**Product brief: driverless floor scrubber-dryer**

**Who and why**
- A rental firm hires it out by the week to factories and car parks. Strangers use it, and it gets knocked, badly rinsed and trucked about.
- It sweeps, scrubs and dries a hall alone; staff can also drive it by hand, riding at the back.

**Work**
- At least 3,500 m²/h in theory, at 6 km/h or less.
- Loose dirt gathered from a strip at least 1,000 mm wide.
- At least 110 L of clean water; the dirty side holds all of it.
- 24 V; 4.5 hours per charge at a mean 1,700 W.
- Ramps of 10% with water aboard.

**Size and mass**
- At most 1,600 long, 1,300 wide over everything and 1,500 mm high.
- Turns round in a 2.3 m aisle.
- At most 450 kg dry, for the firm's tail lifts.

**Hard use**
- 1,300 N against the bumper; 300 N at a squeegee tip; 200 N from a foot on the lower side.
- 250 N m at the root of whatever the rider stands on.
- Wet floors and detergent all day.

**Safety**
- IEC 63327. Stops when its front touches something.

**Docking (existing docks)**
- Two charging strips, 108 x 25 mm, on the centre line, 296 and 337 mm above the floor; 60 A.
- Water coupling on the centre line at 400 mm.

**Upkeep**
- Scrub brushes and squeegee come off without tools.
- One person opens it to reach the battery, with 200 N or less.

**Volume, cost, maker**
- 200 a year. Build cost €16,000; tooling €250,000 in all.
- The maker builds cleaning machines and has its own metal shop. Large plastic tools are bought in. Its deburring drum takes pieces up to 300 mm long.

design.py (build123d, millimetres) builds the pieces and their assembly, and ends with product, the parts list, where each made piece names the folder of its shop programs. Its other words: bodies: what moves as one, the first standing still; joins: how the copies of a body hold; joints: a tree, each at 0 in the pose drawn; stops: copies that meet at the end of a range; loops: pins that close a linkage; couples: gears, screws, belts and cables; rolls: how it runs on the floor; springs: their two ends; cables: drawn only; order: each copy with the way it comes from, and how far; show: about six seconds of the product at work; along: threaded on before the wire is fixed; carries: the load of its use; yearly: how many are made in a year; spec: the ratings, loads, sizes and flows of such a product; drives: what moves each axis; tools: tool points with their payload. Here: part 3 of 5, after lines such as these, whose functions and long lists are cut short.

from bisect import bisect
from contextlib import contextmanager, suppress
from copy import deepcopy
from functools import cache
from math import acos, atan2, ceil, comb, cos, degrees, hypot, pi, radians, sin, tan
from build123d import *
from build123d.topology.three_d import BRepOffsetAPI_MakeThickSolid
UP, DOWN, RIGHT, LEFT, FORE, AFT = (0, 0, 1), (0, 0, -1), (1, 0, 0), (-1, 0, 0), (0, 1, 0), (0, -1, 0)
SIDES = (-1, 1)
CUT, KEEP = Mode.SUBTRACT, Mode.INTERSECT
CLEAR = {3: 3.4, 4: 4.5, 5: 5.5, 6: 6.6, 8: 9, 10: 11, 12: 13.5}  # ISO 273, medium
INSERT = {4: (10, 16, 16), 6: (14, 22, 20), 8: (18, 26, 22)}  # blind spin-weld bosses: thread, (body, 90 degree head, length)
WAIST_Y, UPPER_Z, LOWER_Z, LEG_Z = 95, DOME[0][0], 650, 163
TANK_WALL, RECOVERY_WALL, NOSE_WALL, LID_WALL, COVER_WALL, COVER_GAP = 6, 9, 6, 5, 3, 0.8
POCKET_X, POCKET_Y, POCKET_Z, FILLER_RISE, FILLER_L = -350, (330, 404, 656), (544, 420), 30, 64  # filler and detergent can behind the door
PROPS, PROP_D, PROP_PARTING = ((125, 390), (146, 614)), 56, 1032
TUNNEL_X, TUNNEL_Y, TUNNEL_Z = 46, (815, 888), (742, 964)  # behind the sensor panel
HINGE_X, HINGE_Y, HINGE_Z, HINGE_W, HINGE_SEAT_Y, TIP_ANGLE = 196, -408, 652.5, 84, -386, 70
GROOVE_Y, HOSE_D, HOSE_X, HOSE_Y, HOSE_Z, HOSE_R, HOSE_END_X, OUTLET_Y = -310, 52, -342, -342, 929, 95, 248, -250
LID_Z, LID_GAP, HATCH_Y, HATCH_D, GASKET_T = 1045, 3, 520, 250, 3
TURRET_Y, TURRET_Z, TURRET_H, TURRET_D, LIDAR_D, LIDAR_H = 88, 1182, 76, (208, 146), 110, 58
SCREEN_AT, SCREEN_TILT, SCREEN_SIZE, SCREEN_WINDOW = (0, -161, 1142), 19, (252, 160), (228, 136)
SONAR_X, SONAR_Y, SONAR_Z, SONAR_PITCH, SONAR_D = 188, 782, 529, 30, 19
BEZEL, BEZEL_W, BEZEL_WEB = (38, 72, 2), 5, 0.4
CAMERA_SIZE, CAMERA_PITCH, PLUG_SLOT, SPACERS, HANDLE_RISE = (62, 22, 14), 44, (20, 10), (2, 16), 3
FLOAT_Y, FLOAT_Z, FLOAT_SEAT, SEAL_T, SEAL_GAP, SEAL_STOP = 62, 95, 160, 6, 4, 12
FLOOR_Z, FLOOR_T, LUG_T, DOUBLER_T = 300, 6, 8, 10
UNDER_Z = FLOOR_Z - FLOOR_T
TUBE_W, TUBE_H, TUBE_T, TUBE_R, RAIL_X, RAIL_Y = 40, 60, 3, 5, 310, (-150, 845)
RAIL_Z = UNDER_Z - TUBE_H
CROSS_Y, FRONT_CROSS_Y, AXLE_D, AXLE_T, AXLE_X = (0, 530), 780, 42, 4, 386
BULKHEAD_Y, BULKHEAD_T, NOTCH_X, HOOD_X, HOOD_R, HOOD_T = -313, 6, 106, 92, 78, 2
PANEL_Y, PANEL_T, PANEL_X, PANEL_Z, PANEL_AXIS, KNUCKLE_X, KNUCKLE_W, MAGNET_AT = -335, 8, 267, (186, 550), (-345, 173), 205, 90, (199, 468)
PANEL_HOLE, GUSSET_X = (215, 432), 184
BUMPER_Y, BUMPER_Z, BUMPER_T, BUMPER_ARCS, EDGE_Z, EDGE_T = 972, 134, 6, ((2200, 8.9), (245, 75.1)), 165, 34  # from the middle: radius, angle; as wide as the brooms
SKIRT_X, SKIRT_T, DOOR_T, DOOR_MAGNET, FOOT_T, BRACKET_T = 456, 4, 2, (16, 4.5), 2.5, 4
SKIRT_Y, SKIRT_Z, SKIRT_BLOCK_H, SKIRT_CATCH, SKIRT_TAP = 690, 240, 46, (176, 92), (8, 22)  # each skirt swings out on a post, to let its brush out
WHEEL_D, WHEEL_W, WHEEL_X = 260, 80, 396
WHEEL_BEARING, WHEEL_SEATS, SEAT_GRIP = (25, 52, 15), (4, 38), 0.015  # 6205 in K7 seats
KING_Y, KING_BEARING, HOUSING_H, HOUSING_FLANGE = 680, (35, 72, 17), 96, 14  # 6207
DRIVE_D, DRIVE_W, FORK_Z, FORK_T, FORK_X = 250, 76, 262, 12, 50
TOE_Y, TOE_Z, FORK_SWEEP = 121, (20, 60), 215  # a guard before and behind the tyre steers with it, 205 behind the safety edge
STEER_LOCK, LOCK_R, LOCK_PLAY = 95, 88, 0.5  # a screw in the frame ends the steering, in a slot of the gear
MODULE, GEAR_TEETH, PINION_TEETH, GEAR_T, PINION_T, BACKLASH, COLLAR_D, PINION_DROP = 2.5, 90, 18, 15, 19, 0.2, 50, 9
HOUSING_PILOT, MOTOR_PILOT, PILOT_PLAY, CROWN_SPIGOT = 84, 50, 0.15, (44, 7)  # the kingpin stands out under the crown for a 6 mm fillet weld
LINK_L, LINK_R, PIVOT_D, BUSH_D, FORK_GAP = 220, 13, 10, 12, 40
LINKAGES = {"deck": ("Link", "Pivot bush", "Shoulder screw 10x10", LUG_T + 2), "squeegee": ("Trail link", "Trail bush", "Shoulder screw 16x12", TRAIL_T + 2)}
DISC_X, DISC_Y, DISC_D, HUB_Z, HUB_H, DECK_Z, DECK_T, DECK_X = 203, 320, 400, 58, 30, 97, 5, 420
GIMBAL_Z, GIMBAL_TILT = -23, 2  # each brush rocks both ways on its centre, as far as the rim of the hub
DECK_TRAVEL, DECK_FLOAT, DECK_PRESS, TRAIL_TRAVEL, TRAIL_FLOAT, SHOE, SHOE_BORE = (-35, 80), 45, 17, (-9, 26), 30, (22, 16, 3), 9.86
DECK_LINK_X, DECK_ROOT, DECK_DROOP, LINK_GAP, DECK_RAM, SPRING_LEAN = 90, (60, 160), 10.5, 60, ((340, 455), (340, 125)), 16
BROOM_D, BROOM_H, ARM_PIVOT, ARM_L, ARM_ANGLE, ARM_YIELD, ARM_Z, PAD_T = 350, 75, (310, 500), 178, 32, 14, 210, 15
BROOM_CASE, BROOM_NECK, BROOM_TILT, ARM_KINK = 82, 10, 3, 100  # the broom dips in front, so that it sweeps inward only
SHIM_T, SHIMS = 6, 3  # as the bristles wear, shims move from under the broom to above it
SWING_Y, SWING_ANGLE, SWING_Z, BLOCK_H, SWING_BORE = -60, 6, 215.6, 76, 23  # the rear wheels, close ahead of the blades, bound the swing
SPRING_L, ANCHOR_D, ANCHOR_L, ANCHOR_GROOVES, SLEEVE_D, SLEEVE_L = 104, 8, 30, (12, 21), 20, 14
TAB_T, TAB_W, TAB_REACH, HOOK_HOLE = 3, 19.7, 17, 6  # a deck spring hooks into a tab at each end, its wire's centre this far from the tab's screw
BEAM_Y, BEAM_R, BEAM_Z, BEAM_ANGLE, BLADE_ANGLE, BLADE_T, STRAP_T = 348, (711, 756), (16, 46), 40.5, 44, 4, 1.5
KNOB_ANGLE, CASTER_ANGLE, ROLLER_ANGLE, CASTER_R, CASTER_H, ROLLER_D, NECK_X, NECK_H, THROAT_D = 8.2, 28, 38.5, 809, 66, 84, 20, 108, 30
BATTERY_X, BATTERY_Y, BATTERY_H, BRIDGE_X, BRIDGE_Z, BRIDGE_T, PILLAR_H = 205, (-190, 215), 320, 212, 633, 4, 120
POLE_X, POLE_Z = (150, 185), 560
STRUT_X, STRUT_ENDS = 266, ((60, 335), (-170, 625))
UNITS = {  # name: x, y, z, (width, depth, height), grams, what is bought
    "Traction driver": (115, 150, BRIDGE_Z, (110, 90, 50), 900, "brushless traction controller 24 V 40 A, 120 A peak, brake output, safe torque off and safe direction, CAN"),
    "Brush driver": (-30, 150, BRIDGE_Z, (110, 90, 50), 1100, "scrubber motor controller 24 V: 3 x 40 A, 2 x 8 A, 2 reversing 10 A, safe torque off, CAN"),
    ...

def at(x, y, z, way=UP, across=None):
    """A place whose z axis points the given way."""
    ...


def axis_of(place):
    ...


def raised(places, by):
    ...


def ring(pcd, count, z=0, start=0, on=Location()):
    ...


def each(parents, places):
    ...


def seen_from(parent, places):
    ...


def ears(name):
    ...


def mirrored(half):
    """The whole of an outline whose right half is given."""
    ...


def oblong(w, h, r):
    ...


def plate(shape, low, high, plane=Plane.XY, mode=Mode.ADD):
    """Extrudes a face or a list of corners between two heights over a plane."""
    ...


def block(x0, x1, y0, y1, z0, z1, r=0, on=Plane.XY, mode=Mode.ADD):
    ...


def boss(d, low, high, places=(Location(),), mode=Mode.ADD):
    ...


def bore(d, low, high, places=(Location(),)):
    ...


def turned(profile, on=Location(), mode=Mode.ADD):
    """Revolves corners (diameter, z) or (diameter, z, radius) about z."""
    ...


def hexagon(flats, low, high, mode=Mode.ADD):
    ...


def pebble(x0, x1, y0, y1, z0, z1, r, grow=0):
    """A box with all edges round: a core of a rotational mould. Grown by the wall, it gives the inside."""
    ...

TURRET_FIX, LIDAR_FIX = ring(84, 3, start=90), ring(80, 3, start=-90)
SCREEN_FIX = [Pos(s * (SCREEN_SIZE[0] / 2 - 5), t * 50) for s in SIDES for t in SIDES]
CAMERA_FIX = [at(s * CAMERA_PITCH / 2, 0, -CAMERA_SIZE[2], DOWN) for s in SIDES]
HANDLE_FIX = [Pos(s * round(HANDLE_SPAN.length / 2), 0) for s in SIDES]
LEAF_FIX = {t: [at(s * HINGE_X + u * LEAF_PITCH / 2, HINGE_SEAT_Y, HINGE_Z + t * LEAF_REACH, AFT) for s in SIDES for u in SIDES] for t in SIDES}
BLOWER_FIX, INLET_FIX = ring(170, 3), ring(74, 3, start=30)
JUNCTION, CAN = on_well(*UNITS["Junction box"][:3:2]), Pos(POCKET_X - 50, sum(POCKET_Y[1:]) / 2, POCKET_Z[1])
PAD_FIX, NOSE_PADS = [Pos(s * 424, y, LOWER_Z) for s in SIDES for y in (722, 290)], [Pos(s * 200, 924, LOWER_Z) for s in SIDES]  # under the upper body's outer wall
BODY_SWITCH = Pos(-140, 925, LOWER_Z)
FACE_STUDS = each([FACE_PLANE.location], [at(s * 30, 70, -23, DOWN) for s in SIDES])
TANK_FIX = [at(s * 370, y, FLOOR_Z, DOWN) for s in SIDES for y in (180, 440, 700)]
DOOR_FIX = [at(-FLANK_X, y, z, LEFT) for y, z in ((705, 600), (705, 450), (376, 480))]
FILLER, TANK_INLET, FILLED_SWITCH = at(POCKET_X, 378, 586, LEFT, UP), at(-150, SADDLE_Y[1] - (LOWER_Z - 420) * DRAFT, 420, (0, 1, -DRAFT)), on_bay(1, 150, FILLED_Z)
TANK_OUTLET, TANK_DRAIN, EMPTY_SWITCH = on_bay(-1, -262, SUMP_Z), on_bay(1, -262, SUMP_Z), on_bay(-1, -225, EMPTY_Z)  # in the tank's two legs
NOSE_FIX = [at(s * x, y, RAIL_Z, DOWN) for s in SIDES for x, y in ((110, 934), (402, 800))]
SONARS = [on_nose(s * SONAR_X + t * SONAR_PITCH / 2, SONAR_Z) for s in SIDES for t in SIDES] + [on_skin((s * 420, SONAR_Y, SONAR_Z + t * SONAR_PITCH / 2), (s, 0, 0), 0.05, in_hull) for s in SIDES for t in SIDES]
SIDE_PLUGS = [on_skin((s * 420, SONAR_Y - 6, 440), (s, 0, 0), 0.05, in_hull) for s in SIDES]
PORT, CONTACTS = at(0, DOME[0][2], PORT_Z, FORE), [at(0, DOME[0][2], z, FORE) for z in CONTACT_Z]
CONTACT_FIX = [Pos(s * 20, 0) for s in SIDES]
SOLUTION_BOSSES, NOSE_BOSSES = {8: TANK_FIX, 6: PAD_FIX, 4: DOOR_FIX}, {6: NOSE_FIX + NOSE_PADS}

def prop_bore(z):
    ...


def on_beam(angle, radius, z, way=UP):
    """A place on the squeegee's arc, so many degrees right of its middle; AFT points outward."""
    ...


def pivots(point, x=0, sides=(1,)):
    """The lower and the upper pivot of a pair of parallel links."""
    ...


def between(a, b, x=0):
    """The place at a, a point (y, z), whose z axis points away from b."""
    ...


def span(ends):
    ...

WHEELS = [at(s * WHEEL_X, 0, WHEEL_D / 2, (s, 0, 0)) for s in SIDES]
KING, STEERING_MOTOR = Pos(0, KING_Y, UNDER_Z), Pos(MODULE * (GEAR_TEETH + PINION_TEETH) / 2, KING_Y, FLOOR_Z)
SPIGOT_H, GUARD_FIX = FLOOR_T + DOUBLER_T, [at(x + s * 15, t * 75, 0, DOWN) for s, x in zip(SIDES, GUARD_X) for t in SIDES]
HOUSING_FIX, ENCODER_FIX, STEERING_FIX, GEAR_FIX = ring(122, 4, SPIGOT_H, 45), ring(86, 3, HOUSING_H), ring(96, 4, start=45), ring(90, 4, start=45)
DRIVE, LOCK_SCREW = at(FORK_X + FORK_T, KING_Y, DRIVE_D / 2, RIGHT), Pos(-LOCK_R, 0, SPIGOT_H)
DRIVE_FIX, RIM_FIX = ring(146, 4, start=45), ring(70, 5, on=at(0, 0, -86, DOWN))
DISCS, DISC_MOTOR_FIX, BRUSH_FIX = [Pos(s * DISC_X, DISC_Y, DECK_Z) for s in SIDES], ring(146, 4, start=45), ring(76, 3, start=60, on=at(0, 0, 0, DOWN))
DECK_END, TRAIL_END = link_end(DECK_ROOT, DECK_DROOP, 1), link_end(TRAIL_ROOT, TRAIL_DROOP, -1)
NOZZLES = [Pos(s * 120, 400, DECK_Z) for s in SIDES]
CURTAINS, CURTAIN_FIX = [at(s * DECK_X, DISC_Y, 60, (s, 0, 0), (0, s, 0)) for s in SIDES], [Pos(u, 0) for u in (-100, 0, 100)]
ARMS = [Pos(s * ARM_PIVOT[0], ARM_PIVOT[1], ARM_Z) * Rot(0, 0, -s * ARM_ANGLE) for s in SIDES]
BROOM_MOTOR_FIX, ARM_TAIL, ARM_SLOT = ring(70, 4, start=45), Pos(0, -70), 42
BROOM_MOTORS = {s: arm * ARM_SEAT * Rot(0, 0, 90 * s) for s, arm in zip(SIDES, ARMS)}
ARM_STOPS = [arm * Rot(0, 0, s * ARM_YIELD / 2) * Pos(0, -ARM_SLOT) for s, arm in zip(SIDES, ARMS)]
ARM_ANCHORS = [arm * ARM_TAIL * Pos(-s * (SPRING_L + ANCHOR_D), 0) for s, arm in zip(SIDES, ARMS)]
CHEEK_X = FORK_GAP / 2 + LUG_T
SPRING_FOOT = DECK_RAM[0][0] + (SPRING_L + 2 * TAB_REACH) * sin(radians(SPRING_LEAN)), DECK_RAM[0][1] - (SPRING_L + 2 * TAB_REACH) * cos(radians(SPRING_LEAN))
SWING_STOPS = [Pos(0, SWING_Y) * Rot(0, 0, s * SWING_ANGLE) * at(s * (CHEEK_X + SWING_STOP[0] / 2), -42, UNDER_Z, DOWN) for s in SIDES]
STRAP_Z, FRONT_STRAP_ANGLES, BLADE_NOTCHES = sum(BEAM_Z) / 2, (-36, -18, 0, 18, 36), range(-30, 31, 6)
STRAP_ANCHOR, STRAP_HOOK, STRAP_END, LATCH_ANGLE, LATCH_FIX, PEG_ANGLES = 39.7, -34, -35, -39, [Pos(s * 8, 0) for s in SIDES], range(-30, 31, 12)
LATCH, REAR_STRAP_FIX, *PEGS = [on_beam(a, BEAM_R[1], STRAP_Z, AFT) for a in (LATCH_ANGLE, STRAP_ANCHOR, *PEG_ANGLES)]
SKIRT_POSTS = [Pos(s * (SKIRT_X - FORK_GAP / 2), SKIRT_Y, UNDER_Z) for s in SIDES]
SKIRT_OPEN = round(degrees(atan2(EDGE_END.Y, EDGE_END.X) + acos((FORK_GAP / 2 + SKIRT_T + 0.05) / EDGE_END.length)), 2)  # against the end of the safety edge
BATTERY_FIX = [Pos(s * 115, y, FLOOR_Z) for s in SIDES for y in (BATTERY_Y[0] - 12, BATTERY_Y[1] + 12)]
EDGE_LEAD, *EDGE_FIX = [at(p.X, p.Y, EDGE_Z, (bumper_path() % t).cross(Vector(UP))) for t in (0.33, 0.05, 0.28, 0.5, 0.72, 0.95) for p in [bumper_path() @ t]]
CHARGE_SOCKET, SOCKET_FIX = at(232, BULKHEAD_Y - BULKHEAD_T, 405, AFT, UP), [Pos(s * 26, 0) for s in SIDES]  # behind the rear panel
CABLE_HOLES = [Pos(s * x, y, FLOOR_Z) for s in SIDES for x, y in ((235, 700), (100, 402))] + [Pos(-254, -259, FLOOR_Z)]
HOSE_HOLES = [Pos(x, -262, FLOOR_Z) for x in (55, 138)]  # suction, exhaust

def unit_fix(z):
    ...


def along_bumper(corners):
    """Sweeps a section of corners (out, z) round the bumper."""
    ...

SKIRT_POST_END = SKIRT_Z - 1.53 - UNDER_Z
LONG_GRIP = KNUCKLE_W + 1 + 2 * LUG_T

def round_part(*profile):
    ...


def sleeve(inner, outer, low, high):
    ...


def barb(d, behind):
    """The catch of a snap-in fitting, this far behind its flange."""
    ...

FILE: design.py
def make_lid_gasket():
    d, lip = HATCH_D, -RECOVERY_WALL - 0.4
    return round_part((d - 6, lip - 2), (d + 1, lip - 2), (d + 4, lip), (d, lip), (d, 0), (d + 30, 0), (d + 30, 1.5 * GASKET_T), (d - 6, 1.5 * GASKET_T))


def make_hose_clamp():
    with BuildPart() as clamp:
        boss(HOSE_D - 3.4, -4.5, 4.5)
        boss(9, -11, 11, [at(0, HOSE_D / 2 + 1.5, 0, RIGHT)])
        bore(HOSE_D - 5.4, -5, 5)
    return clamp.part


def make_spring_anchor():
    grooves = [corner for z in ANCHOR_GROOVES for corner in ((ANCHOR_D, z - 1.4), (5.5, z - 1.4), (5.5, z + 1.4), (ANCHOR_D, z + 1.4))]
    with BuildPart() as anchor:
        turned([(0, -6), (6, -6), (6, 0), (ANCHOR_D, 0), *grooves, (ANCHOR_D, ANCHOR_L), (0, ANCHOR_L)])
        bore(3.2, -5, 5, [at(0, 0, ANCHOR_L - 3.6, FORE)])  # for a spring that pulls in line
    return anchor.part


def make_e_clip():
    with BuildPart() as clip:
        boss(16, 0, 1)
        bore(8, 0, 1)
        block(0, 9, -3.4, 3.4, 0, 1, mode=CUT)
    return clip.part


def make_bush(inner, outer, length, flange, flange_t):
    tight = outer + 0.04  # sold oversize for a reamed seat
    return round_part((inner, -flange_t), (flange, -flange_t), (flange, 0), (tight, 0), (tight, length - 0.5), (outer - 0.6, length), (inner, length))


def make_inner_ring(bearing):
    d, outer, width = bearing
    return sleeve(d, d + 0.32 * (outer - d), 0, width)


def make_outer_ring(bearing):
    d, outer, width = bearing
    seal, race = d + 0.32 * (outer - d) + 0.1, outer - 0.3 * (outer - d)
    return round_part((seal, 0.3), (race, 0.3), (race, 0), (outer, 0), (outer, width), (race, width), (race, width - 0.3), (seal, width - 0.3))


def make_pillar(d, flats, length):
    with BuildPart() as pillar:
        hexagon(flats, 0, length)
        boss(d, -6, 0)
        bore(d, length - 8, length)
    return pillar.part


def make_wheel_hub():
    outer, width = WHEEL_BEARING[1] - SEAT_GRIP, WHEEL_BEARING[2]
    first, second = WHEEL_SEATS[0] + width, WHEEL_SEATS[1]
    with BuildPart() as hub:
        turned([(outer, 2), (70, 2), (70, 50), (204, 44), (204, 2), (222, 2), (222, WHEEL_W, 3), (206, WHEEL_W, 3), (196, 58, 14), (74, 68, 10), (68, 76), (outer, 76), (outer, 71.2), (54, 71.2), (54, 67), (outer, 67), (outer, second), (46, second), (46, first), (outer, first)])
        for rib in ring(0, 4, start=15):
            plate([(40, 60), (100, 54), (100, 70), (70, 66, 40)], -3, 3, rib * Plane.XZ.location)
    return hub.part


def make_tyre(inner, outer, low, high):
    return round_part((inner, low), (outer, low, 9), (outer, high, 9), (inner, high))


def make_drive_rim():
    low = -FORK_X - FORK_T - DRIVE_W / 2
    with BuildPart() as rim:
        turned([(40.1, -94), (180, -94), (180, low), (196, low), (196, low + DRIVE_W), (180, low + DRIVE_W), (180, -86), (40.1, -86)])
        bore(CLEAR[8], 0, 8, RIM_FIX)
    return rim.part


def make_traction_motor():
    with BuildPart() as motor:
        turned([(50.1, -72), (98, -72), (100, -71), (100, 0), (168, 0), (168, 14), (124, 14), (124, 108, 5), (100, 108), (100, 130, 5), (0, 130), (0, -40), (50.1, -40)])
        block(-22, 22, 55, 82, 40, 90, 4)  # plug box
        block(-6, 6, 45, 90, 114, 120, 3)  # lever that frees the brake for pushing
        bore(CLEAR[10], 0, 14, DRIVE_FIX)
    return motor.part


def make_traction_flange():
    with BuildPart() as flange:
        turned([(0, -93), (39, -93), (40, -92), (40, -86), (92, -86), (92, -72.5), (50, -72.5), (50, -40.1), (0, -40.1)])
        bore(8, -14, 0, RIM_FIX)
    return flange.part


def make_steering_motor():
    with BuildPart() as motor:
        plate(oblong(84, 84, 8), 0, 10)
        boss(MOTOR_PILOT, -5, 0)
        boss(64, 10, 100)
        plate(oblong(60, 60, 7), 100, 205)
        block(-12, 12, 28, 44, 170, 195, 3)  # socket
        bore(20.1, -5, 25)
        bore(CLEAR[6], 0, 10, STEERING_FIX)
    return motor.part


def make_steering_encoder():
    with BuildPart() as encoder:
        turned([(66, 0), (98, 0), (98, 3), (74, 3), (74, 34, 5), (0, 34), (0, 19), (66, 19)])
        bore(CLEAR[4], -HOUSING_H, 0, ENCODER_FIX)
    return encoder.part


def make_encoder_magnet():
    with BuildPart() as screw:
        hexagon(19, 0, 8)
        turned([(0, -30), (11, -30), (12, -29.5), (12, 12), (0, 12)])
    return screw.part


def make_shaft(d, shoulder, seat, key, thread):
    """A gearmotor's output: a collar, then a seat with a DIN 6885 key and a tapped end."""
    end = -shoulder - seat + 0.5
    with BuildPart() as shaft:
        turned([(0, 24.9), (d + 6, 24.9), (d + 6, -shoulder), (d - 0.02, -shoulder), (d - 0.02, end + 0.5), (d - 1, end), (thread, end), (thread, end + 20), (0, end + 20)])
        block(d / 2 - 2, d / 2 + 0.4 * key, 0.01 - key / 2, key / 2 - 0.01, end + 2, -shoulder - 2)
    return shaft.part


def make_disc_motor():
    with BuildPart() as motor:
        turned([(26.1, -4), (60, -4), (60, 0), (164, 0), (164, 10), (128, 10), (128, 72, 4), (118, 72), (118, 255), (122, 255), (122, 275, 6), (0, 275), (0, 25), (26.1, 25)])
        block(-18, 18, -14, 14, 275, 290, 3)  # socket
        bore(CLEAR[8], 0, 10, DISC_MOTOR_FIX)
    return motor.part


def make_broom_motor():
    with BuildPart() as motor:
        plate(oblong(68, 68, 8), -70, 0)
        boss(52, -82, -70)
        boss(60, 30, 140, [at(0, 0, -38, FORE)])
        bore(26.1, -82, -57)
        bore(6, -12, 0, BROOM_MOTOR_FIX)
    return motor.part


GIMBAL_PINS = [at(0, 0, GIMBAL_Z, way) for way in (RIGHT, FORE)]


def make_brush_centre():
    """Hangs on the hub's magnet and pulls off by hand; three screw heads drive it."""
    with BuildPart() as centre:
        turned([(0, -10), (50.6, -10), (50.6, 0), (88, 0), (88, -13), (40, -13), (40, GIMBAL_Z - 8), (0, GIMBAL_Z - 8)])
        boss(9.9, -30, 30, GIMBAL_PINS[:1])
        bore(14, 0, 9, BRUSH_FIX)
    return centre.part


def make_brush_gimbal():
    with BuildPart() as gimbal:
        boss(64, GIMBAL_Z - 8, GIMBAL_Z + 8)
        boss(9.9, -48, 48, GIMBAL_PINS[1:])
        bore(41, GIMBAL_Z - 8, GIMBAL_Z + 8)
        bore(10, -32, 32, GIMBAL_PINS[:1])
    return gimbal.part


def make_disc_brush():
    """Water runs through it inside the dam."""
    top = -50 * tan(radians(GIMBAL_TILT))
    with BuildPart() as brush:
        turned([(65, -16), (93, -16), (93, top), (254, top), (254, 12), (262, 12), (262, top), (DISC_D - 14, top, 6), (DISC_D - 14, -20), (130, -20), (110, GIMBAL_Z - 9), (65, GIMBAL_Z - 9)])
        for pcd, count in ((DISC_D - 34, 30), (DISC_D - 110, 24), (DISC_D - 186, 18)):  # the tufts flare under load, and close the gap between the discs
            boss(34, -HUB_Z, -20, ring(pcd, count))
        bore(10, -20, 0, ring(242, 18, start=10))
        bore(10, -48.1, 48.1, GIMBAL_PINS[1:])
    return brush.part


def make_side_broom():
    lean = degrees(atan2(BROOM_D / 2 - 88, BROOM_H - 12))
    with BuildPart() as broom:
        turned([(44, 0), (150, 0, 12), (176, -20), (120, -20), (120, -10), (44, -10)])
        add([Solid.make_cone(4, 10, 135, Plane(p * Rot(0, 180 - lean, 0))) for p in ring(144, 44, -12)])
        block(-250, 250, -250, 250, -200, -BROOM_H, mode=CUT)  # the bristles reach 10 lower, and bend on the floor in front
        bore(CLEAR[8], 0, 10, BRUSH_FIX)
    return broom.part


def eye(z, width):
    boss(22, -width / 2, width / 2, [at(0, 0, z, RIGHT)])
    bore(PIVOT_D + 0.05, -width, width, [at(0, 0, z, RIGHT)])


def cylinder_bore(length, stroke, rod):
    bore(rod + 0.1, -length, 8 - length)
    bore(rod + 4.1, 8 - length, 18 + stroke - length)


def make_ram_case(length, travel):
    with BuildPart() as case:
        block(-18, 18, -17, 56, -44, -14, 12)
        boss(20, -15, 0)
        boss(32, -length, -44)
        boss(34, -125, -44, [Pos(0, 37)])
        eye(0, FORK_GAP - 1)
        cylinder_bore(length, travel[1] - travel[0], 20)
    return case.part


def make_rod(d, piston, length, width):
    with BuildPart() as rod:
        boss(d + 4, -piston, 10 - piston)
        boss(d, -length, -piston)
        eye(-length, width)
    return rod.part


TIPPED_END = tuple((Pos(0, HINGE_Y, HINGE_Z) * Rot(TIP_ANGLE, 0, 0) * Pos(0, STRUT_ENDS[1][0] - HINGE_Y, STRUT_ENDS[1][1] - HINGE_Z)).position)[1:]
STRUT_L, STRUT_STROKE = span(STRUT_ENDS), span((STRUT_ENDS[0], TIPPED_END)) - span(STRUT_ENDS)


def make_strut_tube():
    with BuildPart() as tube:
        boss(22, 32 - STRUT_L, -38)
        boss(9, -38, 0)
        eye(0, 9.6)
        cylinder_bore(STRUT_L - 32, STRUT_STROKE + 0.2, 9)
    return tube.part


def make_hinge_leaf(side):
    """Below the split (-1) with the pin and the outer knuckles, above it (1) with the middle one."""
    seat, pin, middle = HINGE_SEAT_Y - HINGE_Y, [at(0, 0, 0, RIGHT)], HINGE_W / 4
    screws = seen_from(Pos(HINGE_X, HINGE_Y, HINGE_Z), LEAF_FIX[side][2:])
    with BuildPart() as leaf:
        plate([(seat, side * 3), (seat, side * 32), (seat - 12, side * 32, 5), (seat - 14, side * 12, 4), (0, side * 3)], -HINGE_W / 2, HINGE_W / 2, Plane.YZ)
        boss(16, -HINGE_W / 2, HINGE_W / 2, pin)
        if side < 0:
            bore(19, -middle - 0.2, middle + 0.2, pin)
            boss(8, -middle - 1, middle + 1, pin)
        else:
            bore(19, middle, HINGE_W, pin + [at(0, 0, 0, LEFT)])
            bore(8.1, -middle, middle, pin)
        bore(CLEAR[6], 0, 30, screws)
        bore(11.5, 8, 30, screws)
    return leaf.part


def make_bumper_edge():
    with BuildPart() as edge:
        along_bumper([(0, EDGE_Z - 29), (EDGE_T, EDGE_Z - 29, 14), (EDGE_T, EDGE_Z - 4, 4), (EDGE_T - 5, EDGE_Z), (EDGE_T, EDGE_Z + 4, 4), (EDGE_T, EDGE_Z + 29, 14), (0, EDGE_Z + 29)])
        bore(6, -12, 1, EDGE_FIX)
    return edge.part


def make_battery():
    with BuildPart() as battery:
        block(-BATTERY_X, BATTERY_X, *BATTERY_Y, FLOOR_Z + 8, FLOOR_Z + BATTERY_H, 10)
        for foot in BATTERY_FIX[::2]:
            block(foot.position.X - 13, foot.position.X + 13, BATTERY_Y[0] - 24, BATTERY_Y[1] + 24, FLOOR_Z, FLOOR_Z + 8, 4)
        bore(CLEAR[8], 0, 8, BATTERY_FIX)
        boss(24, 0, 14, [at(x, BATTERY_Y[0], POLE_Z, AFT) for x in POLE_X])  # terminals under their boots
    return battery.part

def make_unit(name):
    w, d, h = UNITS[name][3]
    with BuildPart() as unit:
        plate(oblong(w + 26, min(d, 30), 4), 0, 3)
        if name in ("Strainer", "Water valve"):
            turned([(0, 0), (w, 0), (w, 0.55 * h), (w - 8, 0.55 * h), (w - 8, h, 5), (0, h)])
            boss(20, -w / 2 - 3, w / 2 + 3, [at(0, 0, 35, RIGHT)])
        elif "pump" in name:
            boss(d - 6, -w / 2, w / 2, [at(0, 0, h / 2, RIGHT)])
            block(-w / 2, -w / 6, -d / 2, d / 2, 0, h, 5)
        else:
            plate(oblong(w, d, 4), 0, h - 8)
            for y in (-24, 24) if name == "Fuse box" else (0,):  # rows of keyed sockets
                block(-w / 2 + 5, w / 2 - 5, y - 7, y + 7, h - 8, h)
            for y in range(14, int(d / 2) - 2, 7) if "driver" in name or name in ("Computer", "Converter") else ():
                for s in SIDES:
                    block(-w / 2 + 4, w / 2 - 4, s * y - 1, s * y + 1, h - 8, h - 2)
        bore(CLEAR[4], 0, 3, ears(name))
    return unit.part


def make_blower():
    with BuildPart() as blower:
        turned([(43, 0), (190, 0), (190, 4), (145, 4), (145, 110, 12), (96, 110), (96, 200, 10), (0, 200), (0, 100), (43, 100)])
        boss(40, 0, 100, [at(0, 0, 80, FORE)])  # exhaust
        bore(35, 0, 100, [at(0, 0, 80, FORE)])
        bore(CLEAR[6], 0, 4, BLOWER_FIX)
    return blower.part


def make_float_cage():
    """Air rises past the ball, crosses the head and goes down the standpipe. Rising water lifts the ball into its seat."""
    side, seat = Pos(0, FLOAT_Y), -FLOAT_SEAT
    with BuildPart() as cage:
        boss(56, seat, -85)
        boss(56, seat, 25 - FLOAT_Z, [side])
        plate(Pos(0, FLOAT_Y / 2) * oblong(58, FLOAT_Y + 58, 28), seat - 36, seat)
        plate(Pos(0, FLOAT_Y / 2) * oblong(52, FLOAT_Y + 52, 25), seat - 33, seat - 4, mode=CUT)
        turned([(0, -85), (47.84, -85), (47.14, -120), (42, -120), (42, seat - 4), (0, seat - 4)], mode=CUT)  # wedges on the pipe's 1:50 taper, and pulls off for rinsing
        turned([(0, 21 - FLOAT_Z), (43, 21 - FLOAT_Z), (43, seat + 5), (34, seat), (34, seat - 4), (0, seat - 4)], side, CUT)
        for slot in ring(0, 8, on=side):
            block(15, 30, -5, 5, seat + 8, 21 - FLOAT_Z, on=slot, mode=CUT)
    return cage.part


def make_drain_elbow():
    with BuildPart() as elbow:
        turned([(0, 62), (48, 62, 14), (48, 4), (58, 4), (58, 0), (44, 0), (44, -RECOVERY_WALL), (36, -RECOVERY_WALL), (36, 54), (0, 54)])
        boss(41.2, 20, 40, [at(0, 0, 40, FORE)])  # the 40 mm hose stretches over it
        boss(46, 0, 26, [at(0, 0, 40, FORE)])
        bore(36, -RECOVERY_WALL, 50)
        bore(33, 0, 40, [at(0, 0, 40, FORE)])
    return elbow.part


def make_drain_hose():
    low, cuff = UPPER_Z - 40, at(24, HOSE_Y, HOSE_Z, RIGHT)
    with BuildLine() as way:
        FilletPolyline((HOSE_X, OUTLET_Y - 26, low), (HOSE_X, HOSE_Y, low), (HOSE_X, HOSE_Y, 750), radius=50)
        FilletPolyline((HOSE_X, HOSE_Y, 750), (HOSE_X, HOSE_Y, HOSE_Z), cuff.position, radius=HOSE_R)
    path, end = way.wire(), HOSE_END_X - cuff.position.X
    across = lambda s: Plane(path.position_at(s / path.length), z_dir=path.tangent_at(s / path.length))
    with BuildPart() as hose:
        sweep(Face(Wire.make_circle(HOSE_D / 2 - 2.5, across(0))), path)
        add([Solid.make_cylinder(HOSE_D / 2, 5, across(s)) for s in range(14, int(path.length) - 8, 10)])
        sweep(Face(Wire.make_circle(20, across(0))), path, mode=CUT)
        turned([(40, 0), (58, 0), (58, 14), (HOSE_D, 14), (HOSE_D, 38), (58, 38), (58, 62), (50, 64), (44, 110, 150), (54, end - 50), (60, end - 48), (60, end, 5), (0, end), (0, end - 8), (38, end - 8)], cuff)  # pinch cuff and cap
        with Locations(at(HOSE_END_X - 22, HOSE_Y, HOSE_Z + 36, FORE)):
            Torus(17, 3.5)  # the cap's strap
    return hose.part


def make_grab_handle():
    reach = HANDLE_FIX[1].position.X
    with BuildPart() as handle:
        plate(mirrored([(reach - 10, 30, 12), (reach - 10, 0), (reach + 10, 0), (reach + 10, 44, 22)]), -11, 11, Plane.XZ)
        fillet([e for e in handle.faces().filter_by(Plane.XZ).edges() if e.center().Z > 1], 5)
        bore(CLEAR[6], 0, 10, HANDLE_FIX)
        bore(11, 10, 50, HANDLE_FIX)
    return handle.part


def make_camera():
    with BuildPart() as camera:
        plate(oblong(*CAMERA_SIZE[:2], 2), -CAMERA_SIZE[2], 0)
        bore(9, -0.6, 0, [Pos(x, 0) for x in (-20, 0, 20)])
        bore(3, -7, 0, CAMERA_FIX)
    return camera.part


def make_ball_stud():
    return round_part((0, -12), (4.2, -12), (4.2, 0), (8, 0), (8, 2), (5, 2), (5, 4), (6, 4.5), (6, 9, 2.5), (0, 9))


def make_snap_post():
    top = FACE_STUDS[0].position.Y - 2 - TUNNEL_Y[0]
    with BuildPart() as post:
        turned([(0, -10), (4, -10), (4, 0), (14, 0), (9, top), (5, top), (5, top - 2), (6, top - 2.5), (6, top - 14), (0, top - 14)])
        for slit in ring(0, 4)[:2]:
            block(-7, 7, -0.5, 0.5, top - 14, top, on=slit, mode=CUT)
    return post.part


def make_charge_socket():
    with BuildPart() as socket:
        plate(oblong(64, 44, 8), 0, 3)
        boss(36, -30, 0)
        bore(9, -25, 3, [Pos(0, s * 8) for s in SIDES])
        bore(CLEAR[4], 0, 3, SOCKET_FIX)
    return socket.part


def make_lidar():
    with BuildPart() as lidar:
        turned([(0, 0), (LIDAR_D, 0), (LIDAR_D, 5), (LIDAR_D - 10, 5), (LIDAR_D - 10, 45), (LIDAR_D, 45), (LIDAR_D, LIDAR_H - 2, 6), (0, LIDAR_H)])
        bore(4, 0, 9, LIDAR_FIX)
    return lidar.part


def make_screen():
    with BuildPart() as screen:
        plate(oblong(*SCREEN_SIZE, 6), 0, 6)
        plate(oblong(SCREEN_WINDOW[0] - 4, SCREEN_WINDOW[1] - 4, 6), -26, 0)
        plate(oblong(SCREEN_SIZE[0] - 26, SCREEN_SIZE[1] - 24, 2), 5, 6, mode=CUT)
        bore(3, 0, 5.5, SCREEN_FIX)
    return screen.part


def make_screen_glass():
    with BuildPart() as glass:
        plate(oblong(SCREEN_SIZE[0] - 26, SCREEN_SIZE[1] - 24, 2), 5, 6)
    return glass.part


def panel_switch(d, depth, *head):
    turned([(0, -depth), (d - 2, -depth), (d - 2, -14), (d, -14), (d, 0), (d + 6, 0), *head])


def make_switch(d, depth, *head):
    with BuildPart() as switch:
        panel_switch(d, depth, *head)
    return switch.part


def make_key_switch():
    with BuildPart() as switch:
        panel_switch(22, 40, (26, 6), (14, 8), (12, 18), (0, 18))
        plate(mirrored([(6, 16), (15, 24, 4), (15, 42, 8)]), -4, 4, Plane.YZ)
    return switch.part


def make_helm_shaft():
    with BuildPart() as shaft:
        turned([(0, -11.9), (10, -11.9), (10, 27.5), (9, 28), (4, 28), (4, 18), (0, 18)])
        block(4, 6, -6, 6, 7.5, 28, mode=CUT)
    return shaft.part


def make_tank_cap():
    with BuildPart() as cap:
        turned([(42, -15), (50, -15), *barb(50, RECOVERY_WALL + 0.3), (50, 0), (62, 0), (62, 6), (70, 6), (70, 28, 4), (0, 28), (0, 24), (42, 24)])
        bore(7, 8, 30, ring(73, 16))
    return cap.part


FILLER_AXIS = Pos(0, 0, -TANK_WALL / 2) * Rot(0, FILLER_RISE, 0)  # the mouth faces the door, and its lip stands above the filled level


def make_filler_neck():
    with BuildPart() as neck:
        boss(46, -20, FILLER_L, [FILLER_AXIS])
        split(bisect_by=Plane.XY)
        turned([(0, -TANK_WALL), (52, -TANK_WALL), (52, 0), (62, 0), (62, 3), (0, 3)])
        bore(38, -20, FILLER_L, [FILLER_AXIS])
    return neck.part


def make_filler_cap():
    with BuildPart() as cap:
        turned([(46, FILLER_L - 14), (54, FILLER_L - 14), (54, FILLER_L + 3, 2), (0, FILLER_L + 3), (0, FILLER_L), (46, FILLER_L)])
        bore(5, FILLER_L - 11, FILLER_L + 3, ring(56, 16))
    return cap.part


def make_level_switch(wall):
    return round_part((0, -70), (18, -70, 5), (18, -30), (10, -30), (10, -14), (22, -14), *barb(22, wall + 0.3), (22, 0), (32, 0), (32, 4), (16, 4), (16, 14), (0, 14))


def make_pillar_bung():
    throat = prop_bore(PROP_PARTING)
    return round_part((0, -12), (throat, -12), (throat + 1, 8), (0, 8))


def make_marker_lamp():
    with BuildPart() as lamp:
        plate(oblong(54, 30, 11), 0.2, 5)
        fillet(lamp.faces().sort_by(Axis.Z)[-1].edges(), 3)
        turned([(0, -COVER_WALL - 0.7), (8, -COVER_WALL - 0.7), *barb(8, COVER_WALL + 0.2)[1:], (8, 1), (0, 1)])
    return lamp.part


def make_star_knob():
    with BuildPart() as knob:
        turned([(0, -22), (8, -22), (8, 0), (24, 0), (24, 10), (44, 16), (44, 26), (0, 26)])
        boss(17, 14, 32, ring(48, 6))
        fillet(knob.faces().group_by(Axis.Z)[-1].edges(), 5)
    return knob.part


CASTER_AXLE = at(0, -17, 25 - CASTER_H, RIGHT)


def make_caster_fork():
    with BuildPart() as fork:
        boss(34, -13, -4.1)
        plate([(15, -11), (-17, -11), (-26, -48, 7), (-10, -50, 7)], -13, 13, Plane.YZ)
        block(-10.2, 10.2, -40, 40, -60, -13, mode=CUT)
        boss(8, -15, 15, [CASTER_AXLE])
        bore(12.1, -12.1, -4)
    return fork.part


def make_caster_knob():
    with BuildPart() as knob:
        turned([(10, 0), (20, 0), (20, 10), (36, 14), (36, 26, 3), (0, 26), (0, 19), (10, 19)])
        bore(10, 10, 26, ring(40, 6))
    return knob.part


def make_strap_latch():
    hook = LATCH.inverse() * on_beam(STRAP_HOOK, BEAM_R[1] + BLADE_T, STRAP_Z, AFT) * Pos((5 - CLEAR[5]) / 2, 0)
    with BuildPart() as latch:
        block(-16, 24, -14, 14, BLADE_T, BLADE_T + 2, 3)
        block(15, 46, -11, 11, BLADE_T + 1, BLADE_T + 8, 3)  # lever
        block(40, hook.position.X + 5, -5, 5, BLADE_T + 1, BLADE_T + 4, 2)
        boss(5, 0.1, 5, [hook])
        bore(CLEAR[5], BLADE_T, BLADE_T + 2, LATCH_FIX)
    return latch.part


def make_detergent_can():
    with BuildPart() as can:
        add(pebble(-42, 42, -112, 112, 0, 190, 16))
        boss(38, 189, 208, [Pos(0, -70)])
    return can.part


# ---------------------------------------------------------------- The assembly line: every copy with its place, body and joins, in order

PLACES, BODIES, JOINS, JOINTS, LOOPS, STOPS, SPRINGS, DRIVES, STEPS = {}, {"frame": []}, [], [], [], [], [], [], [[]]
ORIGIN, HAND = [Location()], {-1: "left", 1: "right"}


def xyz(vector):
    return [round(v, 4) + 0 for v in vector]


def register(name, place, body):
    PLACES.setdefault(name, []).append(place)
    BODIES.setdefault(body, []).append(f"{name}-{len(PLACES[name])}")
    return BODIES[body][-1]


def fit(name, places, body="frame", way=None, travel=60, **joins):
    """Puts copies in from the given way, or each along its own z axis; joins are named by their kind."""
    copies, steps = [register(name, place, body) for place in places], {}
    for copy, place in zip(copies, places):
        steps.setdefault(tuple(xyz(way or axis_of(place))), []).append(copy)
        JOINS.extend([copy, other, kind] for kind, other in joins.items())
    STEPS[-1] += [{"put": put, "from": list(source), "travel": travel} for source, put in steps.items()]
    return copies[-1]


def fit_unit(parts, way, travel=150):
    """Puts in the parts (name, place, body) of one bought unit together."""
    STEPS[-1].append({"put": [register(*part) for part in parts], "from": xyz(way), "travel": travel})
    return STEPS[-1][-1]["put"]


def screws(name, places, grip=0, body="frame"):
    """Screws that go into metal have a locking patch, DIN 267-28."""
    return fit(name, raised(places, grip), body, travel=int(name.rpartition("x")[2]) + (33 if "Shoulder" in name else 15))


def inserts(bosses, tank, body="frame"):
    """Each boss is spun into its countersink until the two cones fuse; the weld holds and seals, and the thread ends blind. Tanks are leak tested after this."""
    for thread, places in bosses.items():
        fit(f"Insert M{thread}", places, body, travel=INSERT[thread][2] + 5, weld=tank)


@contextmanager
def aside(name, way, travel):
    """Builds a group on the bench, then puts it in."""
    STEPS.append([])
    yield
    steps = STEPS.pop()
    STEPS[-1] += [{"group": name, "steps": steps}, {"put": [f"@{name}"], "from": xyz(way), "travel": travel}]


def by_way_of(*moves):
    """The last thing put in went round corners: its moves, from its place outward."""
    STEPS[-1][-1] = {"put": STEPS[-1][-1]["put"], "path": [list(move) for move in moves]}


def joint(name, on, place, axis=None, moves=None, type="hinge", **more):
    JOINTS.append({"name": name, "type": type, "on": on, "moves": moves or name, "at": xyz(place.position), "axis": xyz(axis or axis_of(place)), **more})


def drive(name, by, rated, peak, speed, brake=False):
    DRIVES.append({"joint": name, "by": by[:2], "rated": rated, "peak": peak, "speed": speed, "brake": brake})


def stop(name, value, *copies):
    STOPS.append({"joint": name, "at": value, "between": list(copies)})


def pair(x, t=LUG_T):
    """Two flat pieces whose inner faces lie at this distance from the middle."""
    return [Pos(-x - t, 0), Pos(x, 0)]


def flipped(place):
    return place * Rot(180, 0, 0)


def bearing(size, place, inner, outer, way):
    return fit_unit([(f"Inner ring {size}", place, inner), (f"Outer ring {size}", place, outer)], way, 100)


def pin(name, place, grip, body, tight_in=()):
    copy = fit(name, [place], body, travel=grip + 35)
    JOINS.extend([copy, other, "press"] for other in tight_in)
    fit("E-clip", [place * Pos(0, 0, -grip - 1.33)], body, -Plane(place).x_dir, 14)


def spring_tabs(point, toward, body, screw):
    seats = [at(s * (CHEEK_X + SLEEVE_L), *point, (s, 0, 0), -axis_of(between(point, toward))) for s in SIDES]
    fit("Spring tab", seats, body)
    screws(screw, seats, TAB_T, body)


def spring(body, start, end, name="Return spring", way=DOWN):
    copy = fit(name, [at(*start, end - start)], way=way, travel=25)
    SPRINGS.append({"copy": copy, "from": ["frame", xyz(start)], "to": [body, xyz(end)]})


@contextmanager
def lifted(load, base, x, root, end, ram, travel, slot, slotted, newtons):
    """Builds a load on the bench with its four links and its actuator, raises it into place and pins it to the base."""
    place, case, rod = between(*ram), f"{load} actuator", f"{load} rod"
    link_name, bush, screw, grip = LINKAGES[load]
    with aside(load, DOWN, 500):
        yield
        for k, (a, b) in enumerate(zip(pivots(root, x, SIDES), pivots(end, x, SIDES)), 1):
            body = f"{load} link {k}"
            with aside(body, UP, 300):
                link = fit(link_name, [at(*a.position, axis_of(a), b.position - a.position) * Pos(0, 0, 1)], body)
                fit(bush, raised([a, b], 1), body, -axis_of(a), press=link)
            screws(screw, [b], grip, load)
            joint(body, base, a, RIGHT)
            if k == 1:
                joint(load, body, b, RIGHT)
            else:
                LOOPS.append({"between": [body, load], "at": xyz(b.position), "axis": RIGHT})
        if load == "squeegee":
            fit("Thin nut M12", [flipped(p) for p in pivots(end, FORK_GAP / 2, SIDES)[1::2]], load, travel=12)
        drive(f"{load} lift", fit_unit([(case.capitalize(), place, case), (rod.capitalize(), place, rod)], UP), newtons, 1.5 * newtons, 15, brake=True)
        pin("Ram pin", at(CHEEK_X, *ram[1], RIGHT, DOWN), 2 * CHEEK_X, load)
        if load == "deck":
            fit_discs()
    screws(screw, pivots(root, x, SIDES), grip, base)
    rider = f"{load} float"
    fit("Float shoe", [at(s * FORK_GAP / 2, *ram[0], (s, 0, 0), axis_of(place)) for s in SIDES], rider, travel=120)
    shoes = list(BODIES[rider])
    if load == "deck":
        shaft = fit("Spring pin", [at(-CHEEK_X - SLEEVE_L, *ram[0], RIGHT)], rider, travel=100)
        JOINS.extend([shaft, shoe, "press"] for shoe in shoes)
        fit("Spring sleeve", [at(s * (CHEEK_X + 0.25), *ram[0], (s, 0, 0)) for s in SIDES], rider)
        spring_tabs(ram[0], SPRING_FOOT, rider, "Screw M6x16")
    else:
        pin("Ram pin", at(CHEEK_X, *ram[0], RIGHT, AFT), 2 * CHEEK_X, rider, shoes)
    joint(rider, base, place, type="slide", range=[0, slot], holds_by="load", after={f"{load} lift": 0})
    for value in (0, slot):
        stop(rider, value, shoes[-1], slotted)
    joint(case, rider, place, RIGHT)
    joint(f"{load} lift", case, place, moves=rod, type="slide", range=list(travel), after={rider: 0})
    LOOPS.append({"between": [rod, load], "at": [0, *ram[1]], "axis": RIGHT})


def units(z):
    for name, unit in UNITS.items():
        if unit[2] == z:
            fit(name, [Pos(*unit[:3])], travel=120)
    screws("Screw M4x8", unit_fix(z), 3)


def weld_frame():
    floor, middle = fit("Floor plate", ORIGIN), RAIL_Z + TUBE_H / 2
    fit("Swing post", [Pos(0, SWING_Y, UNDER_Z)], way=DOWN, weld=floor)
    fit("Rail", [Pos(s * RAIL_X, sum(RAIL_Y) / 2, middle) * Rot(0, 0, 90) for s in SIDES], way=DOWN, weld=floor)
    fit("Cross tube", [Pos(0, y, middle) for y in CROSS_Y], way=DOWN, travel=100, weld=floor)
    JOINS.extend([f"Cross tube-{k}", f"Rail-{n}", "weld"] for k in (1, 2) for n in (1, 2))
    fit("Cross tube", [Pos(0, FRONT_CROSS_Y, FLOOR_Z + TUBE_H / 2)], weld=floor)
    fit("Bulkhead gusset", pair(GUSSET_X), way=DOWN, weld=floor)
    with aside("axle", DOWN, 100):
        tube = fit("Axle tube", [Pos(0, 0, WHEEL_D / 2)])
        for k, (s, place) in enumerate(zip(SIDES, pair(RAIL_X + TUBE_W / 2)), 1):
            JOINS.append([fit("Axle hanger", [place], way=(s, 0, 0), weld=tube), f"Rail-{k}", "weld"])
        fit("Stub axle", WHEELS, travel=80, weld=tube)
    fit("Swing pad", ORIGIN, way=DOWN, travel=40, weld="Cross tube-1")
    fit("Swing stop", SWING_STOPS, weld=floor)
    fit("Steering doubler", [KING], weld=floor)
    fit("Weld nut M8", raised(map(flipped, BATTERY_FIX), FLOOR_T), weld=floor)
    fit("Deck lug", pair(DECK_LINK_X), way=DOWN, weld=floor)
    fit("Ram tower", pair(FORK_GAP / 2), weld=floor)
    fit("Strut lug", pair(STRUT_X), weld=floor)
    fit("Skirt post", SKIRT_POSTS, way=DOWN, weld=floor)
    fit("Skirt stop", pair(SKIRT_X - 8 - LUG_T), way=DOWN, weld=floor)
    for k, s in enumerate(SIDES, 1):
        fit("Broom pad", [Pos(0, 0, RAIL_Z - PAD_T / 2) * Rot(0, 90 - 90 * s, 0)], way=DOWN, weld=f"Rail-{k}")
    shelf = fit("Bumper plate", ORIGIN, way=DOWN, weld="Rail-1")
    JOINS.append([shelf, "Rail-2", "weld"])
    fit("Bumper bar", ORIGIN, way=DOWN, weld=shelf)
    bulkhead = fit("Bulkhead", ORIGIN, way=AFT, weld=floor)
    JOINS.extend([f"Bulkhead gusset-{k}", other, "weld"] for k in (1, 2) for other in (bulkhead, "Cross tube-1"))
    fit("Panel lug", each([Pos(s * KNUCKLE_X, 0) for s in SIDES], pair(LONG_GRIP / 2 - LUG_T)), way=AFT, weld=bulkhead)
    hood = fit("Hood", ORIGIN, way=AFT, weld=bulkhead)
    fit("Hood cheek", pair(HOOD_X - HOOD_T, HOOD_T), way=DOWN, weld=hood)


def fit_skirts():
    for s, post in zip(SIDES, SKIRT_POSTS):
        body, seat, end = f"{HAND[s]} skirt", post * Pos(0, 0, SKIRT_Z - UNDER_Z), flipped(post * Pos(0, 0, SKIRT_POST_END))
        catch = at(s * (SKIRT_X - 8), *SKIRT_CATCH, (s, 0, 0))
        magnet = fit("Pot magnet", [catch])
        fit("Wide washer M6", raised([flipped(catch)], LUG_T))
        screws("Screw M6x16", [flipped(catch)], LUG_T + 1.6)
        with aside(body, DOWN, 300):
            hub = fit("Skirt block", [seat], body)
            skirt = fit(body.capitalize(), ORIGIN, body, (s, 0, 0), weld=hub)
            fit("Swing bush", [seat], body, DOWN, press=hub)
            fit("Swing bush", [flipped(seat * Pos(0, 0, SKIRT_BLOCK_H))], body, UP, press=hub)
        fit("End washer 8", [end])
        screws("Screw M8x20", [end], 3)
        joint(body, "frame", post, (0, 0, s), range=[0, SKIRT_OPEN], holds_by="hand")  # its magnet holds it shut
        stop(body, 0, skirt, magnet)
        stop(body, SKIRT_OPEN, skirt, "Bumper edge-1")


def fit_running_gear():
    fit("Grommet", CABLE_HOLES, travel=20, snap="Floor plate-1")
    fit("Hose grommet", HOSE_HOLES, travel=20, snap="Floor plate-1")
    for s, wheel in zip(SIDES, WHEELS):
        body, out = f"{HAND[s]} wheel", axis_of(wheel)
        with aside(body, out, 100):
            hub, _ = fit_unit([("Wheel hub", wheel, body), ("Rear tyre", wheel, body)], out)
            JOINS.append([bearing(6205, wheel * Pos(0, 0, WHEEL_SEATS[0]), "frame", body, -out)[1], hub, "press"])
            fit("Wheel spacer", [wheel], travel=80)
            JOINS.append([bearing(6205, wheel * Pos(0, 0, WHEEL_SEATS[1]), "frame", body, out)[1], hub, "press"])
        fit("End washer 16", raised([wheel], WHEEL_SEATS[1] + WHEEL_BEARING[2]))
        fit("Lock nut M16", raised([wheel], WHEEL_SEATS[1] + WHEEL_BEARING[2] + 4))
        fit("Hub cap", [wheel], body, snap=hub)
        joint(body, "frame", wheel, LEFT)
    with aside("steering head", UP, 100):
        housing = fit("Steering housing", [KING])
        JOINS.append([bearing(6207, KING, "fork", "frame", DOWN)[1], housing, "press"])
        fit("Kingpin spacer", [KING], "fork", travel=100)
        JOINS.append([bearing(6207, KING * Pos(0, 0, HOUSING_H - KING_BEARING[2]), "fork", "frame", UP)[1], housing, "press"])
    screws("Screw M8x25", each([KING], HOUSING_FIX), HOUSING_FLANGE)
    shaft = STEERING_MOTOR * Rot(0, 0, 180 / PINION_TEETH)
    drive("steering", fit_unit([("Steering motor", STEERING_MOTOR, "frame"), ("Steering shaft", shaft, "pinion")], UP), 60, 150, 60)
    screws("Screw M6x16", each([STEERING_MOTOR], STEERING_FIX), 10)
    pinion = shaft * Pos(0, 0, -PINION_DROP - PINION_T)
    fit("Steering pinion", [pinion], "pinion", DOWN, 30)
    fit("End washer 5", [flipped(pinion)], "pinion", travel=20)
    screws("Screw M5x16", [flipped(pinion)], 2, "pinion")
    with aside("drive unit", DOWN, 300):
        seat = Pos(0, KING_Y, FORK_Z)
        crown = fit("Fork crown", [seat], "fork")
        fit("Kingpin", [KING], "fork", weld=crown)
        leg = fit("Fork leg", [Pos(FORK_X, KING_Y, DRIVE_D / 2)], "fork", DOWN, weld=crown)
        fit("Toe guard", [Pos(0, KING_Y + s * (TOE_Y - LUG_T / 2)) for s in SIDES], "fork", LEFT, weld=leg)
        fit("Gear guard", [KING], travel=140)
        fit("Steering gear", raised([seat], FORK_T), "fork", travel=140)
        screws("Screw M8x25", [flipped(seat * p) for p in GEAR_FIX], 0, "fork")
        drive("traction", fit_unit([("Traction motor", DRIVE, "fork"), ("Traction flange", DRIVE, "drive wheel")], RIGHT), 64, 160, 640, brake=True)
        screws("Screw M10x25", each([DRIVE], DRIVE_FIX), 14, "fork")
        fit_unit([("Drive rim", DRIVE, "drive wheel"), ("Drive tyre", DRIVE, "drive wheel")], LEFT)
        screws("Screw M8x20", each([DRIVE], RIM_FIX), 8, "drive wheel")
    top = KING * Pos(0, 0, HOUSING_H)
    fit("End washer 12", [top], "fork")
    fit("Encoder magnet", raised([top], 5), "fork")  # its screw holds the kingpin, and it turns 2 under the sensor
    fit("Steering encoder", [top])
    screws("Screw M4x12", each([KING], ENCODER_FIX), 3)
    screws("Button screw M6x8", each([KING], GUARD_FIX), DOOR_T)
    lock = screws("Screw M12x30", [KING * LOCK_SCREW])
    joint("steering", "frame", KING, moves="fork", range=[-STEER_LOCK, STEER_LOCK])
    for s in SIDES:
        stop("steering", s * STEER_LOCK, "Steering gear-1", lock)
    joint("pinion", "frame", STEERING_MOTOR)
    joint("traction", "fork", Pos(0, KING_Y, DRIVE_D / 2), LEFT, "drive wheel")


def fit_lower_body():
    with aside("solution tank", UP, 500):
        tank = fit("Solution tank", ORIGIN)
        inserts(SOLUTION_BOSSES, tank)
        fit("Hinge tube", [flipped(p) for p in LEAF_FIX[-1]], way=AFT, travel=80, weld=tank)  # hot-air welded at both ends
        fit("Tank nipple", [TANK_INLET], snap=tank)  # each push-in fitting is drawn in one with its rubber seal, and the clean-out cap with its neck
        fit("Level switch", [FILLED_SWITCH], travel=90, snap=tank)
        fit("Filler neck", [FILLER], weld=tank)  # hot-air welded
        fit("Filler cap", [FILLER * FILLER_AXIS])
        fit("Body pad", PAD_FIX)
    screws("Screw M8x20", TANK_FIX, FLOOR_T)
    for name, place in (("Tank elbow", TANK_OUTLET), ("Drain plug", TANK_DRAIN), ("Level switch", EMPTY_SWITCH)):
        fit(name, [place], travel=90 if "switch" in name else 50, snap=tank)
    with aside("nose", UP, 450):
        nose = fit("Nose", ORIGIN)
        inserts(NOSE_BOSSES, nose)
        fit("Body pad", NOSE_PADS)
        fit("Sonar", SONARS[:4], snap=nose)
        for s, heads in zip(SIDES, (SONARS[4:6], SONARS[6:])):
            with aside(f"{HAND[s]} sonars", axis_of(heads[0]), 60):
                bezel = fit("Sonar bezel", [Pos(0, 0, SONAR_PITCH / 2) * heads[0]])
                fit("Sonar", raised(heads, BEZEL_WEB), snap=bezel)
            JOINS.extend([head, nose, "snap"] for head in BODIES["frame"][-2:])
        fit("Blanking plug", SIDE_PLUGS, snap=nose)
        fit("Water port", [PORT], travel=110, snap=nose)
        fit("Front light", ORIGIN, way=FORE, snap=nose)
        fit("Body switch", [BODY_SWITCH], snap=nose)
        for k, place in enumerate(CONTACTS):
            with aside(f"contact {k + 1}", FORE, 60):
                fit("Contact stud", each([place], CONTACT_FIX), way=AFT, solder=fit("Charging contact", [place]))  # silver solder
            backs = raised(map(flipped, each([place], CONTACT_FIX)), NOSE_WALL + 0.1)
            for name, places, rise in (("Wide washer M6", backs, 0), ("Brass nut M6", backs, 1.6), ("Cable lug", [backs[k]], 6.8), ("Brass nut M6", [backs[k]], 8.3)):
                fit(name, raised(places, rise), travel=100)
            fit("Cable gland", [flipped(place * CONTACT_FIX[k]) * Pos(0, 0, 80)], snap=nose)
    screws("Screw M6x20", NOSE_FIX, BUMPER_T)
    fit("Bumper edge", ORIGIN, way=FORE, travel=320)
    screws("Screw M6x16", EDGE_FIX, BUMPER_T + 0.05)
    fit("Detergent can", [CAN], travel=250, rests=tank)
    fit("Door magnet", DOOR_FIX)
    door = fit("Side door", ORIGIN, way=LEFT)  # it hangs by its flange and pulls off by hand, for the filler and the can
    JOINS.extend([door, f"Door magnet-{k + 1}", "magnet"] for k in range(len(DOOR_FIX)))


def fit_discs():
    for s, place in zip(SIDES, DISCS):
        body = f"{HAND[s]} disc"
        drive(body, fit_unit([("Disc motor", place, "deck"), ("Disc shaft", place, body)], UP), 24, 48, 1200)
        screws("Screw M8x25", each([place], DISC_MOTOR_FIX), 10, "deck")
        fit("Lock nut M8", raised(map(flipped, each([place], DISC_MOTOR_FIX)), DECK_T), "deck")
        hub = place * Pos(0, 0, HUB_Z - DECK_Z)
        rim = fit("Brush hub", [hub], body, DOWN)
        magnet = fit("Brush magnet", [flipped(hub)], body)
        screws("Screw M8x20", [flipped(hub)], 1.5, body)
        screws("Screw M8x12", each([hub], BRUSH_FIX), 0, body)
        gimbal, brush = f"{HAND[s]} gimbal", f"{HAND[s]} brush"
        centre, _, disc = fit_unit([("Brush centre", hub, body), ("Brush gimbal", hub, gimbal), ("Disc brush", hub, brush)], DOWN, 60)
        JOINS.append([centre, magnet, "magnet"])
        joint(body, "deck", place)
        for name, on, pins in zip((gimbal, brush), (body, gimbal), GIMBAL_PINS):
            joint(name, on, hub * pins, range=[-GIMBAL_TILT, GIMBAL_TILT], holds_by="load", after={"deck lift": DECK_TRAVEL[1] / 2, "deck float": 0})
            for t in SIDES:
                stop(name, t * GIMBAL_TILT, disc, rim)


def fit_deck_and_brooms():
    fit("Spring spacer", [at(s * CHEEK_X, *SPRING_FOOT, (s, 0, 0)) for s in SIDES])
    spring_tabs(SPRING_FOOT, DECK_RAM[0], "frame", "Screw M6x25")
    with lifted("deck", "frame", DECK_LINK_X + LUG_T, DECK_ROOT, DECK_END, DECK_RAM, DECK_TRAVEL, DECK_FLOAT, "Ram tower-2", 1100):
        deck = fit("Deck plate", ORIGIN, "deck")
        fit("Deck eye", pair(FORK_GAP / 2), "deck", weld=deck)
        fit("Deck upright", pair(DECK_LINK_X), "deck", weld=deck)
        fit("Nozzle", NOZZLES, "deck", snap=deck)
        fit("Deck curtain", CURTAINS, "deck")
        fit("Curtain strap", raised(CURTAINS, BLADE_T), "deck")
        screws("Button screw M5x12", each(CURTAINS, CURTAIN_FIX), BLADE_T + STRAP_T, "deck")
    for s in SIDES:
        line = between(SPRING_FOOT, DECK_RAM[0], s * (CHEEK_X + SLEEVE_L + TAB_T / 2))
        spring("deck float", *((line * Pos(0, 0, -TAB_REACH - reach)).position for reach in (0, SPRING_L)), "Deck spring", -Plane(line).y_dir)
    for s, place, limit, anchor in zip(SIDES, ARMS, ARM_STOPS, ARM_ANCHORS):
        body, broom, seat = f"{HAND[s]} arm", f"{HAND[s]} broom", BROOM_MOTORS[s]
        with aside(broom, DOWN, 150):
            arm = fit("Broom arm", [place], body)
            fit("Pivot bush", [flipped(place * Pos(0, 0, LUG_T))], body, UP, press=arm)
            fit("Spring anchor", [flipped(place * ARM_TAIL)], body)
            drive(broom, fit_unit([("Broom motor", seat, body), ("Broom shaft", seat * Pos(0, 0, -BROOM_CASE), broom)], DOWN), 5, 12, 600)
            screws("Screw M6x16", each([seat], BROOM_MOTOR_FIX), LUG_T, body)
            hub = seat * Pos(0, 0, -BROOM_CASE - BROOM_NECK - HUB_H)
            fit("Brush hub", [hub], broom, -axis_of(hub))
            fit("End washer 8", [flipped(hub)], broom)
            screws("Screw M8x20", [flipped(hub)], 3, broom)
            fit("Side broom", [hub], broom, -axis_of(hub))
            for k in range(SHIMS):
                fit("Broom shim", raised([flipped(hub)], 10 + k * SHIM_T), broom)
            screws("Screw M8x40", each([hub], BRUSH_FIX), 10 + SHIMS * SHIM_T, broom)
        by_way_of((0, 0, -78), (-s * 50, 130, 0), (0, 0, -200))
        outward = (s * 420, 0, 0)  # between deck and skirt
        fit("Thrust washer", [limit * Pos(0, 0, LUG_T + 0.03)], way=(s, 0, 0))
        by_way_of((s * 60, 0, 0), (0, 0, -100), outward)
        fit("Thrust washer", raised([flipped(place)], 0.03))
        by_way_of((0, 0, -100), outward)
        stop_screw = screws("Shoulder screw 10x10", [flipped(place), flipped(limit)], 1)
        by_way_of((0, 0, -100), outward)
        fit("Spring anchor", [flipped(anchor * Pos(0, 0, LUG_T + 1))])
        by_way_of((0, 0, -90), outward)
        spring(body, *((p * Pos(way * ANCHOR_D / 2, 0, -ANCHOR_GROOVES[0])).position for p, way in ((anchor, s), (place * ARM_TAIL, -s))))
        joint(body, "frame", place, (0, 0, s), range=[0, ARM_YIELD])
        joint(broom, body, seat)
        for value in (0, ARM_YIELD):
            stop(body, value, arm, stop_screw)
